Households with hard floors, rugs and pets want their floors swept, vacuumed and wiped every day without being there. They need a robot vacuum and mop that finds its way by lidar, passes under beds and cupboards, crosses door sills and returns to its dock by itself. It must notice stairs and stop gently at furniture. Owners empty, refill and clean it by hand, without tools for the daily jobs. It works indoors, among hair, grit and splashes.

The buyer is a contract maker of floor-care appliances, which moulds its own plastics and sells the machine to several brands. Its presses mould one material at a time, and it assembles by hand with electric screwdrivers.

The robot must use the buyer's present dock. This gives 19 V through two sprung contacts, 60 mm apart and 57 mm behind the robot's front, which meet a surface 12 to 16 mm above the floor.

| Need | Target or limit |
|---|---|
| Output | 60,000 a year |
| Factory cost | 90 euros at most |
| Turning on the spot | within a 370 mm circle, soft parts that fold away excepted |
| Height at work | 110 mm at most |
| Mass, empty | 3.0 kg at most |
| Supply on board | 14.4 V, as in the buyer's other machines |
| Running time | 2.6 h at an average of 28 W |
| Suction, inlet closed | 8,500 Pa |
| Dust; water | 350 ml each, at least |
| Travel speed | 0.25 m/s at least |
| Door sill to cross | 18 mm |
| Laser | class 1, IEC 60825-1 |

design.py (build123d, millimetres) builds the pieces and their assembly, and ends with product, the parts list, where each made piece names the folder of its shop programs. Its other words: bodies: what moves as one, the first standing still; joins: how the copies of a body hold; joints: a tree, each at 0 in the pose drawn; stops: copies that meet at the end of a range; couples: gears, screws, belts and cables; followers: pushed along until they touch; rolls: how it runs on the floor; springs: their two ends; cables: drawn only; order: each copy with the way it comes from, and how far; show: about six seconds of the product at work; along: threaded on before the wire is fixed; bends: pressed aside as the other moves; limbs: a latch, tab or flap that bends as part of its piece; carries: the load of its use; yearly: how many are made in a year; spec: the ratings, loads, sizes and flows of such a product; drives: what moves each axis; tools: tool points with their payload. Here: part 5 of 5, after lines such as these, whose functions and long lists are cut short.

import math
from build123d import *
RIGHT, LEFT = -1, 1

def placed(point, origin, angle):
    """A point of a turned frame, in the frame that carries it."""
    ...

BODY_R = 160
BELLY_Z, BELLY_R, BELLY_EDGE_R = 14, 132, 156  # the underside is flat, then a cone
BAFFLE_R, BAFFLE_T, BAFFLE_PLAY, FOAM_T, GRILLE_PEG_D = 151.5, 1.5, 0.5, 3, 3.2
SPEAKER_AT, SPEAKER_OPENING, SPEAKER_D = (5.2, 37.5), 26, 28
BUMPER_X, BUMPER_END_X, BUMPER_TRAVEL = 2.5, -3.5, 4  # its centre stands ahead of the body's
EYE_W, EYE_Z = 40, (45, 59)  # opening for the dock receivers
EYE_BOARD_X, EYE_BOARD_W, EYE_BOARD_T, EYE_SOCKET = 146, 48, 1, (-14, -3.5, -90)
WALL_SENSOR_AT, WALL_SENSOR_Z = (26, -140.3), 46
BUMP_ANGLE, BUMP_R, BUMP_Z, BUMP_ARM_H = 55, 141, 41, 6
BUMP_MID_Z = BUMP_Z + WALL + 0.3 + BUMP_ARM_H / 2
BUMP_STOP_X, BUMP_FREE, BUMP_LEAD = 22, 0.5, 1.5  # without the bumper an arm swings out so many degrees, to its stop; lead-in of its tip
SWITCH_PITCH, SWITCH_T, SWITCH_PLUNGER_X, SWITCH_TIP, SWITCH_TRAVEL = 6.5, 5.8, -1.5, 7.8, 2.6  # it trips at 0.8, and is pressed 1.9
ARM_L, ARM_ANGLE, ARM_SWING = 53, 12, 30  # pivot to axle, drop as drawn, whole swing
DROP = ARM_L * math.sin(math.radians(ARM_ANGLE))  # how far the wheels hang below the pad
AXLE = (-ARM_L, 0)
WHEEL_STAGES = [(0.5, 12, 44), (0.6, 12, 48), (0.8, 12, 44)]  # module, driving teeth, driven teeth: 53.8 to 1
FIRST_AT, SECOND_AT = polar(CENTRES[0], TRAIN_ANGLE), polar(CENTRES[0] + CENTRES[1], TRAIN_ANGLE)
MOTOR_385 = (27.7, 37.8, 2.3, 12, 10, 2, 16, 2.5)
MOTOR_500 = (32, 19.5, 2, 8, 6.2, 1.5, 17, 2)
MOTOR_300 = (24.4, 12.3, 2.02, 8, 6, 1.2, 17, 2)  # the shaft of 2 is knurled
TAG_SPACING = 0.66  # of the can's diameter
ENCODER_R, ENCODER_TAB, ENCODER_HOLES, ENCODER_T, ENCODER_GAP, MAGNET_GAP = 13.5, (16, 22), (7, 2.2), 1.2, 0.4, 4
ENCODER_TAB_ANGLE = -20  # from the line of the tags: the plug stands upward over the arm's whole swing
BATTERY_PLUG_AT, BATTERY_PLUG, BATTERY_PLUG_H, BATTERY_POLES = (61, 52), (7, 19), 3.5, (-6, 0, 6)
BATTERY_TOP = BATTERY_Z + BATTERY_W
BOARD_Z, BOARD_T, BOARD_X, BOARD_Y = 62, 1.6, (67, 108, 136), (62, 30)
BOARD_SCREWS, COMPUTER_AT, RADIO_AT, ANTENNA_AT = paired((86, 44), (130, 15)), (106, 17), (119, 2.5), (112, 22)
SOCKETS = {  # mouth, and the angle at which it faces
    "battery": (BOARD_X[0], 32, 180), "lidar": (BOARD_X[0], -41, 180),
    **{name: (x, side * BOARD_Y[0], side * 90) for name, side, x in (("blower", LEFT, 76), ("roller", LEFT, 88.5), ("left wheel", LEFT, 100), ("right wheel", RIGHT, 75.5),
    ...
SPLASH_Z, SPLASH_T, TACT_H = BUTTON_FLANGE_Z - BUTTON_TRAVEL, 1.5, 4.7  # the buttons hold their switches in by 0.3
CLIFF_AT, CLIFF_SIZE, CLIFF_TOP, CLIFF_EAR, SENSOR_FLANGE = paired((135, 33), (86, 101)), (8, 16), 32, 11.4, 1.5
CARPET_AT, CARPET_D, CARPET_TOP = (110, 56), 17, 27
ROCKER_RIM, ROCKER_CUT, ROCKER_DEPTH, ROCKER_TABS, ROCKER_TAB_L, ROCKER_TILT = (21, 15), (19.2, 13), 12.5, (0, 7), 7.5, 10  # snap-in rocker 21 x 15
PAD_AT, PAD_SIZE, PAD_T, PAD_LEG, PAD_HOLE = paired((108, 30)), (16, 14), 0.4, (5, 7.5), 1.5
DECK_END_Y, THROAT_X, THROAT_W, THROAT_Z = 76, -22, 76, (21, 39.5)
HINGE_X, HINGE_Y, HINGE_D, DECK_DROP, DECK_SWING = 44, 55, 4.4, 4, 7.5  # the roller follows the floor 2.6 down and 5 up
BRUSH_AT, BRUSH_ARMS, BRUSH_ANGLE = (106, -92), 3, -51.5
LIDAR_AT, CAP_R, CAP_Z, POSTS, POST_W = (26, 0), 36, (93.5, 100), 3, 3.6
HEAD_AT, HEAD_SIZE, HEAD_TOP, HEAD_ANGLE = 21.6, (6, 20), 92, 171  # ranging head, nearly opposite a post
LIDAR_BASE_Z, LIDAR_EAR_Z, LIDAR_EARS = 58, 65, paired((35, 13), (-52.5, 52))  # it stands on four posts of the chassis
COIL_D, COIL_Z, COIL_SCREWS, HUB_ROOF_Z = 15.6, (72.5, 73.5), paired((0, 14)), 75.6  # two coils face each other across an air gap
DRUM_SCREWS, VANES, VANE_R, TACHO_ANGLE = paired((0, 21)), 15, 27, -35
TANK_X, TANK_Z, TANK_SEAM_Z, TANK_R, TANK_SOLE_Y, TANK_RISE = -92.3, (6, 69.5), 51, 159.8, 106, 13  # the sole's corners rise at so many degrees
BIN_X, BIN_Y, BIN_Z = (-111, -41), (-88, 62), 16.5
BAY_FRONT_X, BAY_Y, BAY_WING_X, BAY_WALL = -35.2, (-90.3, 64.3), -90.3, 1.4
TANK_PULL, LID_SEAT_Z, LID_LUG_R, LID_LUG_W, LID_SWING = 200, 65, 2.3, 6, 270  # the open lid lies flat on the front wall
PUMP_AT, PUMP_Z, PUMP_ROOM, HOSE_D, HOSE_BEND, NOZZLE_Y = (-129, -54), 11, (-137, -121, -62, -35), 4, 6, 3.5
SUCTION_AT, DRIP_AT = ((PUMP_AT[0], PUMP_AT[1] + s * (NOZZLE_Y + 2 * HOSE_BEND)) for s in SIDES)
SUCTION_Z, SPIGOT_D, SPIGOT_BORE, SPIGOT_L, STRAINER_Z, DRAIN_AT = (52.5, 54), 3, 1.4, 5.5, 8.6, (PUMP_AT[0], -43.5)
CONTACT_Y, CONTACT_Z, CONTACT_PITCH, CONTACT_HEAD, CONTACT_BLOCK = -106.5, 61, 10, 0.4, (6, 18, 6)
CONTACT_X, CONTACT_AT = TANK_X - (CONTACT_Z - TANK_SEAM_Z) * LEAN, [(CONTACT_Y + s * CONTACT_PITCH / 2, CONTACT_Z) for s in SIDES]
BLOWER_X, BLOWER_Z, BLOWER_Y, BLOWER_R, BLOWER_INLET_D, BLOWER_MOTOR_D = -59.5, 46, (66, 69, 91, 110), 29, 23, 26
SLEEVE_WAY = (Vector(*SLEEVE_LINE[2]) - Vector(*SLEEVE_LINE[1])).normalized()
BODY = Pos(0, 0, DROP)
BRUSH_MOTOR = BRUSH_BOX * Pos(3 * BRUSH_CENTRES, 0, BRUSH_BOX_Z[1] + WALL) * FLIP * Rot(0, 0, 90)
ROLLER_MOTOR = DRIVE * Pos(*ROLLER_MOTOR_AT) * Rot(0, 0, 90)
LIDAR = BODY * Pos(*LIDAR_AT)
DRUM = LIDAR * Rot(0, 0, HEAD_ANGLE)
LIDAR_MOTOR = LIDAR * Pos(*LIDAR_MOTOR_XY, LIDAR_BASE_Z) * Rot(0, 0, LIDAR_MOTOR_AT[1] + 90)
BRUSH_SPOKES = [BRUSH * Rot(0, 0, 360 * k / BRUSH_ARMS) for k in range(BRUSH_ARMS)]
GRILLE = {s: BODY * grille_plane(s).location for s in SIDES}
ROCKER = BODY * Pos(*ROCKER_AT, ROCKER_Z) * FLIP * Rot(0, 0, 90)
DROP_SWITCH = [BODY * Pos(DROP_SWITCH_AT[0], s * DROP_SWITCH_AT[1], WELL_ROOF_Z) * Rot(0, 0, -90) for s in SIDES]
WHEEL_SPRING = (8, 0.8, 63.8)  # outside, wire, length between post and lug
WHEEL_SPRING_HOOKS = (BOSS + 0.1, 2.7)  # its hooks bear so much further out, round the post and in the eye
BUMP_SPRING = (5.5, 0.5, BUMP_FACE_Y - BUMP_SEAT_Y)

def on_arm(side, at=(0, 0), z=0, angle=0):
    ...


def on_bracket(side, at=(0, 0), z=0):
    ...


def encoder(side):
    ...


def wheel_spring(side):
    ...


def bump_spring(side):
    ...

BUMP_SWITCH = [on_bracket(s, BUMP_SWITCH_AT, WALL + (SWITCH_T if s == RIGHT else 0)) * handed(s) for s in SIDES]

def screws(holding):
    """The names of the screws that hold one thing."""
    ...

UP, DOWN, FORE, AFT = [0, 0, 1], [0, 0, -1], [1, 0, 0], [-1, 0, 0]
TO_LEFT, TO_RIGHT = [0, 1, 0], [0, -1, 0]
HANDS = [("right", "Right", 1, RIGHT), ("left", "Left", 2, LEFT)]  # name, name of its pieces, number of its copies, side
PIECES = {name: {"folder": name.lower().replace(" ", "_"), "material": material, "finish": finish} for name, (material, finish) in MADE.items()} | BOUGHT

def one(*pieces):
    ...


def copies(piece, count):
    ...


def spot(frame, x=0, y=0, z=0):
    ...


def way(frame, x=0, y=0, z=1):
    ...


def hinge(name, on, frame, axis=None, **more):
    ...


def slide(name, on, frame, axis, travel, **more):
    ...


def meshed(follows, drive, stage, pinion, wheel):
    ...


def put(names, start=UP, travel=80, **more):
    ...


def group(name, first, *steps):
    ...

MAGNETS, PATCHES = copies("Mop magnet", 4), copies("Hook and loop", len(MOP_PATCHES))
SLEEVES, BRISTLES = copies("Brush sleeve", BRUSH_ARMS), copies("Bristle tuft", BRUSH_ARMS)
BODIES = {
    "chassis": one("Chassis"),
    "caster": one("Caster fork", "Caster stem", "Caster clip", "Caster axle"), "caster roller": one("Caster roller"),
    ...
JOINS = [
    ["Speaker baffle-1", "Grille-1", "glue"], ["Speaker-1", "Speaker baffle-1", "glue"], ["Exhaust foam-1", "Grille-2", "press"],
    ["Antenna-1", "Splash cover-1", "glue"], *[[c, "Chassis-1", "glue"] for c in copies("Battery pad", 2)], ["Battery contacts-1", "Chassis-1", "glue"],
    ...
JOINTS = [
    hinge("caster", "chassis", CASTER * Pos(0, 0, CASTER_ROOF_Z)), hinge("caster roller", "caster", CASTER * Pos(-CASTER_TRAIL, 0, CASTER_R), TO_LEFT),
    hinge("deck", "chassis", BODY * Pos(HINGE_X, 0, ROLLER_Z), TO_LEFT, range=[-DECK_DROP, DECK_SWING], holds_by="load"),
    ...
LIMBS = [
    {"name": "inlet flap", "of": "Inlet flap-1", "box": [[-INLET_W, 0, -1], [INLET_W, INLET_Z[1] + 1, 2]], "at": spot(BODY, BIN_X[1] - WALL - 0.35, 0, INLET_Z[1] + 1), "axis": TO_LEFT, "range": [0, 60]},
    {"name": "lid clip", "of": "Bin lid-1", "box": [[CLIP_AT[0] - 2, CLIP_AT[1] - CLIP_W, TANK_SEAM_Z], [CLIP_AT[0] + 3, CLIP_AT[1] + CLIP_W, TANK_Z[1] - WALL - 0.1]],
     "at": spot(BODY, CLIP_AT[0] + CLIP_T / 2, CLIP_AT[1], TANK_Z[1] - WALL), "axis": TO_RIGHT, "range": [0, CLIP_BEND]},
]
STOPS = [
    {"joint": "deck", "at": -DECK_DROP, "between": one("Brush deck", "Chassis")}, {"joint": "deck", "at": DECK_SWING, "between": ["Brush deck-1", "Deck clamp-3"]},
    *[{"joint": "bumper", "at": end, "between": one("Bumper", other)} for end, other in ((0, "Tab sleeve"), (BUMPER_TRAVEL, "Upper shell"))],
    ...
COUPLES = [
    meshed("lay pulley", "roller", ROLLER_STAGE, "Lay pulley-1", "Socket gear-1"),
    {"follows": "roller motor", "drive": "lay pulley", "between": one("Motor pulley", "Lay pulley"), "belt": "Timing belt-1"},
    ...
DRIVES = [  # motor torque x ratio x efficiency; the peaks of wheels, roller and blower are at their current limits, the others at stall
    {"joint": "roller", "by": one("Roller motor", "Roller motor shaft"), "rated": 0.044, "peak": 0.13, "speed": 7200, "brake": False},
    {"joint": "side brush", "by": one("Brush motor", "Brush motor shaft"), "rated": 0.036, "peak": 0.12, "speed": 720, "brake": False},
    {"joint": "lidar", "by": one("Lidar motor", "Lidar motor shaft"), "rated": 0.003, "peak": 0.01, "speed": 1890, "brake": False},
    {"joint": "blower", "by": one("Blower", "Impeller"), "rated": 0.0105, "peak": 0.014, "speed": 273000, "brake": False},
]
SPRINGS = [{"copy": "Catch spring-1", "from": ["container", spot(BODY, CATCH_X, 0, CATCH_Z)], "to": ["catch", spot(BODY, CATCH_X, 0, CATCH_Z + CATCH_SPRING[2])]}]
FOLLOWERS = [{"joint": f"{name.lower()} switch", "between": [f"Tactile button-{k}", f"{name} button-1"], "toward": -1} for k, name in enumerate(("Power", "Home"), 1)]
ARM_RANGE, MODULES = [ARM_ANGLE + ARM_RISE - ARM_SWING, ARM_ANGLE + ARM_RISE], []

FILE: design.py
for hand, Hand, n, side in HANDS:
    out, inward = [0, side, 0], [0, -side, 0]
    case, cover, housing, bracket = one(f"{Hand} gear case", f"{Hand} gear cover", f"{Hand} wheel housing", f"{Hand} bump bracket")
    can, shaft, pinion, first, second, axle, hub, tyre, bush, board, magnet, lever = (f"{p}-{n}" for p in (
        "Wheel motor", "Wheel motor shaft", "Wheel pinion", "First gear", "Second gear", "Axle gear", "Wheel hub", "Tyre", "Axle bush", "Encoder board", "Encoder magnet", "Bump arm"))
    pins = [f"Gear pin-{2 * n - 1}", f"Gear pin-{2 * n}"]
    drop_switch, bump_switch = ([f"Microswitch-{k}", f"Switch plunger-{k}"] for k in (n, n + 2))
    BODIES |= {
        f"{hand} arm": [case, cover, can, bush, board, *pins, *screws(f"{hand} cover"), *screws(f"{hand} motor")], f"{hand} wheel": [axle, hub, tyre, *screws(f"{hand} wheel")],
        f"{hand} second gear": [second], f"{hand} first gear": [first], f"{hand} motor": [shaft, pinion, magnet],
        f"{hand} drop switch": drop_switch[1:], f"{hand} bump arm": [lever], f"{hand} bump switch": bump_switch[1:],
    }
    JOINS += [[bush, case, "press"], *[[p, seat, "press"] for p in pins for seat in (case, cover)], [pinion, shaft, "press"], [magnet, shaft, "glue"], [board, can, "solder"], [tyre, hub, "press"],
              [drop_switch[0], housing, "glue"], [bump_switch[0], bracket, "glue"]]
    JOINTS += [
        hinge(f"{hand} arm", "chassis", on_arm(side), TO_LEFT, range=ARM_RANGE, holds_by="load", lifted=True),  # with the mop on it rides on its spring, and without on its upper stop
        *[hinge(f"{hand} {name}", f"{hand} arm", on_arm(side, p), TO_LEFT) for name, p in (("wheel", AXLE), ("second gear", SECOND_AT), ("first gear", FIRST_AT), ("motor", (0, 0)))],
        hinge(f"{hand} bump arm", "chassis", on_bracket(side, z=BUMP_MID_Z - BUMP_Z), [0, 0, -side], range=[-BUMP_FREE, 5]),
        *[slide(f"{hand} {name} switch", "chassis", frame * Pos(SWITCH_PLUNGER_X, SWITCH_TIP, SWITCH_T / 2), way(frame, 0, -1, 0), SWITCH_TRAVEL)
          for name, frame in (("drop", DROP_SWITCH[n - 1]), ("bump", BUMP_SWITCH[n - 1]))],
    ]
    STOPS += [{"joint": f"{hand} arm", "at": end, "between": [case, housing]} for end in ARM_RANGE] + [{"joint": f"{hand} bump arm", "at": -BUMP_FREE, "between": [lever, bracket]}]
    COUPLES += [meshed(f"{hand} second gear", f"{hand} wheel", WHEEL_STAGES[2], second, axle), meshed(f"{hand} first gear", f"{hand} second gear", WHEEL_STAGES[1], first, second),
                meshed(f"{hand} motor", f"{hand} first gear", WHEEL_STAGES[0], pinion, first)]
    FOLLOWERS += [{"joint": f"{hand} bump arm", "between": [lever, "Bumper-1"], "toward": -1}, {"joint": f"{hand} bump switch", "between": [bump_switch[1], lever], "toward": -1},
                  {"joint": f"{hand} drop switch", "between": [drop_switch[1], case], "toward": -1}]
    DRIVES += [{"joint": f"{hand} wheel", "by": [can, shaft], "rated": 0.3, "peak": 0.8, "speed": 505, "brake": False}]
    SPRINGS += [{"copy": f"Wheel spring-{n}", "from": ["chassis", spot(wheel_spring(side), z=-WHEEL_SPRING_HOOKS[0])],
                 "to": [f"{hand} arm", spot(wheel_spring(side), z=WHEEL_SPRING[2] + WHEEL_SPRING_HOOKS[1])]},
                {"copy": f"Bump spring-{n}", "from": ["chassis", spot(bump_spring(side))], "to": [f"{hand} bump arm", spot(bump_spring(side), z=BUMP_SPRING[2])]}]
    MODULES += [
        group(f"{hand} tyre", hub, put(tyre, out, 25)),
        group(f"{hand} drive", case, put(pins, out, 25), put(bush, inward, 25), put([can, shaft], inward, 50), put(screws(f"{hand} motor"), out, 25), put(pinion, out, 25), put(axle, out, 35), put(first, out, 25), put(second, out, 25),
              put(cover, out, 25), put(screws(f"{hand} cover"), out, 25), put(f"@{hand} tyre", inward, 50), put(screws(f"{hand} wheel"), inward, 40), put(board, inward, 20), put(magnet, inward, 20)),
        put(f"@{hand} drive", UP, 100), put(housing), put(drop_switch),
        group(f"{hand} bump unit", bracket, put(bump_switch, UP, 20), put(lever, UP, 20), put(f"Bump spring-{n}", UP, 20)),
    ]

ORDER = [
    {"put": one("Chassis")}, put(copies("Charging pad", 2) + copies("Battery pad", 2) + one("Battery contacts"), DOWN, 60), put(one("Main switch", "Rocker"), DOWN, 40),
    put(copies("Cliff sensor", 4) + one("Carpet sensor", "Wall sensor", "Contact block")), put(screws("cliff sensors") + screws("contact block")),
    group("caster", "Caster fork-1", put("Caster stem-1", UP, 30)), put("@caster", DOWN, 50), put("Caster clip-1", AFT, 10),
    group("caster roller", "Caster roller-1", put("Caster axle-1", TO_LEFT, 20)), put("@caster roller", DOWN, 30),
    group("roller drive", "Drive case-1", put(one("Drive bearing inner", "Drive bearing outer"), TO_LEFT, 25), put(one("Roller motor", "Roller motor shaft"), TO_RIGHT, 30), put(screws("roller motor") + one("Lay pin"), TO_LEFT, 25),
          put(one("Socket gear", "Motor pulley"), TO_LEFT, 25), put("Lay pulley-1", TO_LEFT, 25), {"put": one("Timing belt"), "in_place": "wound"}, put("Drive cover-1", TO_LEFT, 20), put(screws("drive cover"), TO_LEFT, 20)),
    group("deck", "Brush deck-1", put("@roller drive", TO_LEFT, 60), put(screws("drive case"), TO_LEFT, 30)), put("@deck", UP, 90),
    put(copies("Deck clamp", 4)), put(screws("hinge") + screws("hooks")), put("Throat boot-1", AFT, 70),
    *MODULES, put(screws("housings")), put(copies("Wheel spring", 2), UP, 30), put(["Washer-1", "Washer-2"]), put(screws("anchors")),
    group("brush drive", "Brush cover-1", put(one("Brush motor", "Brush motor shaft"), UP, 30), put(screws("brush motor") + one("Brush pinion"), DOWN, 20)),
    put("Brush case-1"), put(copies("Brush pin", 2) + one("Brush spindle")), put("Brush gear-1"), put("Brush gear-2"), put("@brush drive"), put(screws("brush box")),
    put("@right bump unit"), put("@left bump unit"), put(["Washer-3", "Washer-4"]), put(screws("pivots") + screws("brackets")),
    group("blower", one("Blower", "Impeller"), put("Intake boot-1", TO_RIGHT, 20), put("Intake gasket-1", TO_RIGHT, 20), put("Blower ring-1", TO_LEFT, 20)), put("@blower"),
    group("drum", "Lidar drum-1", put(one("Ranging head", "Link receiver"), UP, 30), put("Drum lid-1", UP, 30), put(screws("drum"), DOWN, 20)),
    group("lidar", "Lidar base-1", put(one("Lidar bearing inner", "Lidar bearing outer"), UP, 25), put(one("Link transmitter", "Speed sensor"), DOWN, 25), put(screws("transmitter"), DOWN, 20),
          put(one("Lidar motor", "Lidar motor shaft"), DOWN, 25), put(screws("lidar motor") + one("Lidar pulley"), UP, 25), put("@drum", UP, 40), {"put": one("Lidar belt"), "in_place": "wound"}),
    put("@lidar", UP, 50), put(screws("lidar"), UP, 40),
    group("board", "Main board-1", put(["Tactile switch-1", "Tactile button-1"], UP, 15), put(["Tactile switch-2", "Tactile button-2"], UP, 15)), put("@board", UP, 40),
    group("cover", "Splash cover-1", put("Antenna-1", DOWN, 20)), put("@cover", UP, 40), put(screws("board"), UP, 40), put(one("Power button", "Home button"), UP, 40),
    group("lid", "Bin lid-1", put("Lid gasket-1", DOWN, 15)),
    group("mop", "Mop plate-1", put(MAGNETS[2:], UP, 15), put(PATCHES, DOWN, 15), put("Mop pad-1", DOWN, 15)),
    group("tank top", "Tank top-1", put("Pickup hose-1", DOWN, 20), put("Strainer-1", DOWN, 20)), group("pump cover", "Pump cover-1", put(copies("Contact stud", 2), FORE, 15)),
    group("container", "Tank base-1", put(MAGNETS[:2], DOWN, 15), put("Inlet flap-1", UP, 40), put("@tank top", UP, 60), put("Throat gasket-1", FORE, 15),
          put("Pump-1", UP, 70), put(one("Hose", "Suction hose"), UP, 70), put("@pump cover", UP, 40), put(screws("pump cover") + one("Fill plug", "Catch spring"), UP, 20),
          put("Catch-1", UP, 25), put("Washer-5", UP, 20), put(screws("catch"), UP, 20), put("Pleated filter-1", UP, 60), put("Sponge filter-1", UP, 60), {"put": ["@lid"], "path": [[1.5, 0, 0], [0, 0, 20]]},
          put("Lid pin-1", TO_RIGHT, 20), put("Lid pin-2", TO_LEFT, 20), put("@mop", DOWN, 20)),
    put("@container", AFT, TANK_PULL),
    group("speaker grille", "Grille-1", put("Speaker baffle-1", way(GRILLE[RIGHT], z=-1), 20), put("Speaker-1", way(GRILLE[RIGHT], z=-1), 20)),
    group("exhaust grille", "Grille-2", put("Exhaust foam-1", way(GRILLE[LEFT], z=-1), 20)),
    group("eye", "Infrared hood-1", put("Infrared board-1", AFT, 20), put(screws("infrared board"), AFT, 20)),
    group("bumper", "Bumper-1", put(one("Bumper window", "Bumper strip"), FORE, 170), put("@eye", AFT, 50)),
    group("shell", "Upper shell-1", put("@bumper", FORE, 170), put(copies("Tab sleeve", 2), UP, 30), put(screws("tabs"), UP, 30), put("Top plate-1", UP, 40), put(screws("top plate"), DOWN, 60),
          put("Lidar cap-1", UP, 30), put(screws("cap"), DOWN, 60), put("@speaker grille", DOWN, 60), put("@exhaust grille", DOWN, 60)),
    put("@shell", UP, 90), put(screws("shell"), DOWN, 60), put("Bumper rim-1", DOWN, 30), put(screws("rim"), DOWN, 30),
    put("Battery-1", DOWN, 60), put("Battery door-1", DOWN, 30), put(screws("door"), DOWN, 30),
    group("idle end", "Idle block-1", put(one("Idle bearing inner", "Idle bearing outer"), TO_LEFT, 15)),
    group("roller", "Roller core-1", put(copies("Roller blade", 2) + copies("Bristle strip", 2), TO_LEFT, 145), put("Roller drive end-1", TO_LEFT, 20), put("Roller idle end-1", TO_RIGHT, 20),
          put("Idle pin-1", TO_RIGHT, 20), put("@idle end", TO_RIGHT, 20)),
    {"put": ["@roller"], "path": [[0, -4.4, 0], [0, 0, -55]]},
    group("guard", "Brush guard-1", put("Squeegee-1", DOWN, 15)), put("@guard", DOWN, 30),
    *[group(f"brush arm {k}", tuft, put(sleeve, way(spoke, -SLEEVE_WAY.X, 0, -SLEEVE_WAY.Y), 15)) for k, (tuft, sleeve, spoke) in enumerate(zip(BRISTLES, SLEEVES, BRUSH_SPOKES), 1)],
    group("side brush", "Side brush hub-1", *[put(f"@brush arm {k + 1}", UP, 20) for k in range(BRUSH_ARMS)]),
    put("Felt washer-1", DOWN, 20), put("@side brush", DOWN, 25), put(screws("side brush"), DOWN, 20),
]

RED_WIRE, BLACK_WIRE, GREY_WIRE = "red rubber", "black rubber", "grey rubber"
EYE_PLUG = (EYE_BOARD_X + 2.5, EYE_SOCKET[0], sum(EYE_Z) / 2 + EYE_SOCKET[1] + 1)


def inside(frame, x=0, y=0, z=0):
    """A point of a frame."""
    return tuple((BODY.inverse() * frame * Pos(x, y, z)).position)

def plug(name, along=0, depth=1):
    """A point in the mouth of one of the main board's sockets."""
    x, y, facing = SOCKETS[name]
    return (*placed((-depth, along), (x, y), facing), BOARD_Z + BOARD_T + 2.2)


def encoder_plug(side, along):
    """A point in the mouth of an encoder board's socket, and the way into it."""
    tab = encoder(side) * Rot(0, 0, ENCODER_TAB_ANGLE)
    return inside(tab, ENCODER_TAB[1] - 1, along, 3), -Plane(tab).x_dir


def tag(frame, motor, side):
    return inside(frame, side * motor[0] * TAG_SPACING / 2, 0, -motor[1] - 2)


def battery_pole(k):
    """The spring blade to which a lead is crimped, where it bears on the pack."""
    return BATTERY_PLUG_AT[0], BATTERY_PLUG_AT[1] + BATTERY_POLES[k], BATTERY_TOP


def rocker_tab(k):
    return inside(ROCKER, ROCKER_TABS[k], 0, -ROCKER_DEPTH - ROCKER_TAB_L)


def contact_pin(side):
    """The solder cup behind a spring pin."""
    return BAY_WING_X - 0.3 + CONTACT_BLOCK[0], CONTACT_Y + side * CONTACT_PITCH / 2, CONTACT_Z


def stud_tail(side):
    return CONTACT_X - 5, CONTACT_Y + side * CONTACT_PITCH / 2, CONTACT_Z


def rounded_way(d, body, corners):
    """Points and headings along corners, which are rounded to four diameters."""
    points = [Vector(x, y, z + DROP) for x, y, z in corners]
    ways = [(b - a).normalized() for a, b in zip(points, points[1:])]
    through = [(points[0], ways[0])]
    for corner, before, after in zip(points[1:], ways, ways[1:]):
        reach = 4 * d * math.tan(math.radians(before.get_angle(after)) / 2)
        through += [(corner - before * reach, before), (corner + after * reach, after)]
    return [(body, *p) for p in through + [(points[-1], ways[-1])]]


def lead(d, finish, *corners, on="chassis", to=None, then=None):
    """A cable along corners. It may hang on in a free loop to (body, point, heading), or to more corners: (body, corners)."""
    through = rounded_way(d, on, corners) + (rounded_way(d, *then) if then else [])
    if to:
        through.append((to[0], Vector(to[1]) + (0, 0, DROP), to[2]))
    return {"d": d, "finish": finish, "through": [[body, [round(v, 2) for v in p], [round(v, 3) for v in heading]] for body, p, heading in through]}


# Rails: the 14.4 V pack feeds the main board's plane through a 10 A fuse and the main switch (1.9 A at work, 7.2 A at full suction).
#   The dock's 19 V, 1.2 A comes from the two pads, through a 2 A fuse and a diode, to a MAX1873 charger (16.8 V, 1.25 A).
#   A TPS5430 gives 5 V, 3 A; the power button or the dock starts it, and the STM32 holds it on. Of the 5 V an AMS1117 makes 3.3 V, 0.8 A for the STM32
#   and the sensors, and an AP63203 3.3 V, 2 A for the Linux module. A switched 5 V, 0.7 A feeds the lidar, the carpet sensor and the lamp.
# Wheel motors: a DRV8871 each, limited to 1.8 A; a twisted pair for the motor and four cores for the encoder share a plug on the encoder board.
# Blower: its own driver, on 14.4 V, 4.9 A; four cores with PWM (pulled down) and speed. Roller (cut at 2 A) and side brush (0.5 A): AO3400 low-side switches with shunts, two wires each.
#   The 12 V motors of the wheels and the side brush get their voltage by PWM.
# Pump: 5 V, 0.2 A through an AO3400, two wires to the spring contacts, then from the studs to the pump; its winding tells that the container is in.
# Speaker: PAM8302 on 5 V, two cores.
# Lidar: motor on 5 V through an AO3400; the head's supply passes the link's coils, and its data comes back as light to the Linux module; the speed sensor goes to a timer input,
#   and its diode has a core of its own, fed through a resistor.
# Cliff, wall and carpet sensors, and the bump and drop switches: inputs of the STM32, by the sensor plug of their side; the carpet sensor's through a divider. Infrared board: five cores, on 3.3 V.
# The main switch cuts all drives, and the power button stops them through the controller; so do the drop switches when the cliff sensors lose the floor too. No motor has a brake.
CABLES = [
    # pack and main switch
    lead(1.7, RED_WIRE, plug("battery", -4, 6), (50, 34, 65.5), (51.5, 40, 77.5), (60.5, 49, 76), (61, 46, 67), battery_pole(0)),
    lead(1, GREY_WIRE, plug("battery", 0, 6), (52.5, 32, 65.5), (53.5, 47, 68.5), (61, 52, 57), battery_pole(1)),
    lead(1.7, BLACK_WIRE, plug("battery", 4, 6), (55.5, 28, 66), (48.5, 40.5, 68), (57.5, 53, 63), (61, 58, 57), battery_pole(2)),
    lead(1.7, RED_WIRE, plug("switch", -2, 6), (120.5, 57, 65), rocker_tab(1)),
    lead(1.7, RED_WIRE, plug("switch", 2, 6), (114.5, 59, 65), (108, 77, 56), rocker_tab(0)),
    # motors
    lead(1.5, RED_WIRE, plug("left wheel", 3), (97, 68.5, 66), (81, 67, 74.5), to=("left arm", *encoder_plug(LEFT, 2.5))),
    lead(1.5, GREY_WIRE, plug("left wheel", -2), (102, 83.5, 66), (80.5, 92, 70.5), to=("left arm", *encoder_plug(LEFT, -1.5))),
    lead(1.5, RED_WIRE, plug("right wheel", 3), (78.5, -66.5, 66), (68.5, -68, 67.5), (68, -72.5, 70), to=("right arm", *encoder_plug(RIGHT, 2.5))),
    lead(1.5, GREY_WIRE, plug("right wheel", -2), (73.5, -71, 66), (64.5, -66.5, 67), to=("right arm", *encoder_plug(RIGHT, -1.5))),
    lead(2.6, BLACK_WIRE, plug("blower"), (66.5, 81.5, 68.5), (-15, 118.5, 76), (-57, 120, 55.5), (BLOWER_X, BLOWER_Y[3], BLOWER_Z + 6)),
    lead(1.3, RED_WIRE, plug("roller", -1), (89, 67, 66), (75, 68, 63.5), (65.5, 46.5, 68), to=("deck", tag(ROLLER_MOTOR, MOTOR_385, LEFT), TO_LEFT)),
    lead(1.3, BLACK_WIRE, plug("roller", 1), (87, 66.5, 65.5), (72, 67.5, 69), (44, 32.5, 65), (37, 30, 64.5), to=("deck", tag(ROLLER_MOTOR, MOTOR_385, RIGHT), TO_LEFT)),
    lead(1, RED_WIRE, plug("side brush", -1.25), (117.5, -61, 66), (107.5, -68.5, 60.5), (105, -60, 60.5), tag(BRUSH_MOTOR, MOTOR_500, RIGHT)),
    lead(1, BLACK_WIRE, plug("side brush"), (120.5, -61, 66), (121.5, -61.5, 61), tag(BRUSH_MOTOR, MOTOR_500, LEFT)),
    # charging pads, pump and speaker
    lead(1.3, RED_WIRE, plug("dock", -1), (99.5, -68, 66), (90, -65.5, 59.5), (94.5, -40, 59), (97.5, -28.5, 53.5), inside(BODY * Pos(*PAD_AT[0], BELLY_Z), -PAD_SIZE[0] / 2, 0, PAD_LEG[1] - 2)),
    lead(1.3, BLACK_WIRE, plug("dock", 1), (101.5, -67.5, 66), (93, -66, 58.5), (96, -51, 57), (99.5, -29.5, 46.5), (98.5, 25.5, 21), inside(BODY * Pos(*PAD_AT[1], BELLY_Z), -PAD_SIZE[0] / 2, 0, PAD_LEG[1] - 2)),
    lead(0.8, RED_WIRE, plug("pump", -0.5), (92.5, -67, 66), (50.5, -73.5, 68), (-58, -97, 62.5), (-83.5, -101.5, 61), contact_pin(LEFT)),
    lead(0.8, BLACK_WIRE, plug("pump", 0.5), (94.5, -67.5, 66), (53, -77, 67.5), (-22.5, -93.5, 67), (-83.5, -111.5, 61), contact_pin(RIGHT)),
    lead(1.6, GREY_WIRE, plug("speaker"), (86, -72, 64.5), (-22, -122, 76), inside(GRILLE[RIGHT], SPEAKER_AT[0], SPEAKER_AT[1] + 9, BAFFLE_R - BAFFLE_T - 3.1)),
    # lidar
    lead(1.6, GREY_WIRE, plug("lidar", -2.5), (60, -38.5, 66), (47.5, -22.5, 57), (30.5, -4, 54), (*LIDAR_AT, LIDAR_BASE_Z - 1.6)),
    lead(1.1, GREY_WIRE, plug("lidar", -0.5), (59, -40.5, 66), (49, -24.5, 56.5), (49.5, -21, 55), inside(LIDAR * Rot(0, 0, TACHO_ANGLE), VANE_R, 0, LIDAR_BASE_Z - 1.2)),
    lead(0.9, RED_WIRE, plug("lidar", 1.5), (53, -42.5, 66), (45.5, -41, 45), (35.5, -45, 42.5), tag(LIDAR_MOTOR, MOTOR_300, RIGHT)),
    lead(0.9, BLACK_WIRE, plug("lidar", 3), (52, -44, 66), (46.5, -46, 44), tag(LIDAR_MOTOR, MOTOR_300, LEFT)),
    # switches and sensors
    lead(1.2, GREY_WIRE, plug("left sensors", 4), (124, 47, 67), (33.5, 93.5, 75), (24.5, 99.5, 66.5), inside(DROP_SWITCH[1], 2.5, -4.5, SWITCH_T / 2)),
    lead(1.2, GREY_WIRE, plug("left sensors", 2.5), (125, 46, 63.5), (98.5, 78, 46), inside(BUMP_SWITCH[1], 2.5, -4.5, SWITCH_T / 2)),
    lead(1.4, GREY_WIRE, plug("left sensors", 1), (127, 42.5, 64), (106.5, 84.5, 40.5), (94, 94.5, 36.5), (*CLIFF_AT[3], CLIFF_TOP + SENSOR_FLANGE)),
    lead(1.4, GREY_WIRE, plug("left sensors", -3), (132.5, 39.5, 64), (*CLIFF_AT[1], CLIFF_TOP + 1.5)),
    lead(1.2, GREY_WIRE, plug("right sensors", -4), (114, -59.5, 69), (44.5, -101, 68), (32.5, -108.5, 68), inside(DROP_SWITCH[0], 2.5, -4.5, SWITCH_T / 2)),
    lead(1.2, GREY_WIRE, plug("right sensors", -2.5), (118, -50.5, 65), (107, -75.5, 58.5), (102, -79, 52), inside(BUMP_SWITCH[0], 2.5, -4.5, SWITCH_T / 2)),
    lead(1.4, GREY_WIRE, plug("right sensors", -1), (123.5, -51.5, 65), (104, -77.5, 60), (97.5, -72.5, 56), (74.5, -84, 41), (81, -90, 38), (*CLIFF_AT[2], CLIFF_TOP + SENSOR_FLANGE)),
    lead(1.4, GREY_WIRE, plug("right sensors", 3), (126.5, -46.5, 64), (*CLIFF_AT[0], CLIFF_TOP + 1.5)),
    lead(1.4, GREY_WIRE, plug("left sensors", -1), (129.5, 43.5, 64.5), (114.5, 54, 39), (*CARPET_AT, CARPET_TOP + 1.5)),
    lead(1.4, GREY_WIRE, plug("right sensors", 1), (123, -50.5, 66.5), (33.5, -136.5, 73), (*WALL_SENSOR_AT, WALL_SENSOR_Z + 8)),
    lead(1.5, GREY_WIRE, plug("bumper"), (137, -43.5, 66), (137.5, -41.5, 51.5), (108.5, -27, 49.5), (105.5, 16, 45.5), (115.5, 32.5, 41), (133, 27, 41), (138, 19, 41),  # a loop to lift the shell by
         then=("bumper", [(EYE_PLUG[0], EYE_PLUG[1] + 8, 41), (*EYE_PLUG[:2], 41), EYE_PLUG])),
    # antenna, ranging head, and the pump inside the container
    lead(0.8, BLACK_WIRE, (*ANTENNA_AT, SPLASH_Z - SPLASH_T - 0.9), (113.5, 17.5, 72), (118, 5.5, 66.5), (*RADIO_AT, BOARD_Z + BOARD_T + 1.5)),
    lead(1, GREY_WIRE, inside(DRUM, 9, 0, HUB_ROOF_Z + 1), (13, 2, 77.5), inside(DRUM, HEAD_AT - HEAD_SIZE[0] / 2, 0, HUB_ROOF_Z + 3), on="lidar"),
    lead(0.8, RED_WIRE, stud_tail(LEFT), (-99, -101, 62.5), (-103, -99, 65.5), (-118, -95, 65.5), (-121.5, -54, 65.5), (-125.5, -45.5, 46), (-126, -45.5, 20.5), (PUMP_AT[0] + 3, PUMP_AT[1] + 5, PUMP_Z + 2), on="container"),
    lead(0.8, BLACK_WIRE, stud_tail(RIGHT), (-100, -110, 63), (-102.5, -109, 65), (-113, -107, 65), (-123, -87, 66), (-131.5, -71, 65), (-132, -46, 57), (-132, -45.5, 20.5), (PUMP_AT[0] - 3, PUMP_AT[1] + 5, PUMP_Z + 2), on="container"),
]


def at_work(seconds, distance):
    return {"roll": distance, "side brush": 720 * seconds, "roller": 900 * seconds, "lidar": 720 * seconds, "blower": 1800 * seconds}


product = {
    "name": "Robot vacuum and mop with lidar",
    "yearly": 60000,
    "pieces": PIECES,
    "bodies": BODIES,
    "joins": JOINS,
    "joints": JOINTS,
    "stops": STOPS,
    "couples": COUPLES,
    "followers": FOLLOWERS,
    "springs": SPRINGS,
    "drives": DRIVES,
    "bends": [["Throat boot-1", "Brush deck-1"], ["Bristle tuft-3", "Tyre-1"]],  # a wheel that hangs right down brushes the bristles
    "limbs": LIMBS,
    "tools": [{"on": "Tank base-1", "at": spot(BODY, BIN_X[0], 0, sum(TANK_Z) / 2), "payload_kg": 0.6}],  # 420 ml of water and a full bin
    "carries": [{"on": one("Tank base"), "newtons": 6}],
    "rolls": {"along": FORE, "wheels": [["right wheel", "Tyre-1"], ["left wheel", "Tyre-2"]]},
    "cables": CABLES,
    "order": ORDER,
    "show": [
        {"move": at_work(1, 140), "seconds": 1, "steady": True},
        {"move": {**at_work(1.5, 210), "right arm": ARM_ANGLE}, "seconds": 0.5, "steady": True},
        {"move": {**at_work(2, 280), "right arm": 0, "left arm": ARM_ANGLE}, "seconds": 0.5, "steady": True},
        {"move": {**at_work(2.5, 350), "left arm": 0}, "seconds": 0.5, "steady": True},
        {"move": {**at_work(3, 380), "bumper": BUMPER_TRAVEL}, "seconds": 0.5, "steady": True},
        {"move": {**at_work(5, 100), "bumper": 0}, "seconds": 2, "steady": True},
        {"move": {**at_work(6, 0), "deck": DECK_SWING, "caster": 180}, "seconds": 1, "steady": True},
    ],
    # the height is with the wheels hanging; at work it is 100
    "spec": {"size": [325, 2 * BODY_R, round(CAP_Z[1] + DROP)], "grams": 2670, "volts": 14.4, "watts": 28, "run_hours": 2.6, "flows": [
        {"of": "water", "bar": 0.1, "in": spot(BODY, *SUCTION_AT, STRAINER_Z + 2.5), "out": spot(BODY, *DRIP_AT, TANK_Z[0] + 1), "bore": 1.2},
        {"of": "air", "bar": 0.1, "in": spot(BODY, THROAT_X + 3, 0, sum(THROAT_Z) / 2), "out": spot(BODY, BLOWER_X, BLOWER_Y[0] + 1, BLOWER_Z), "open": {"inlet flap": 60}}]},
}
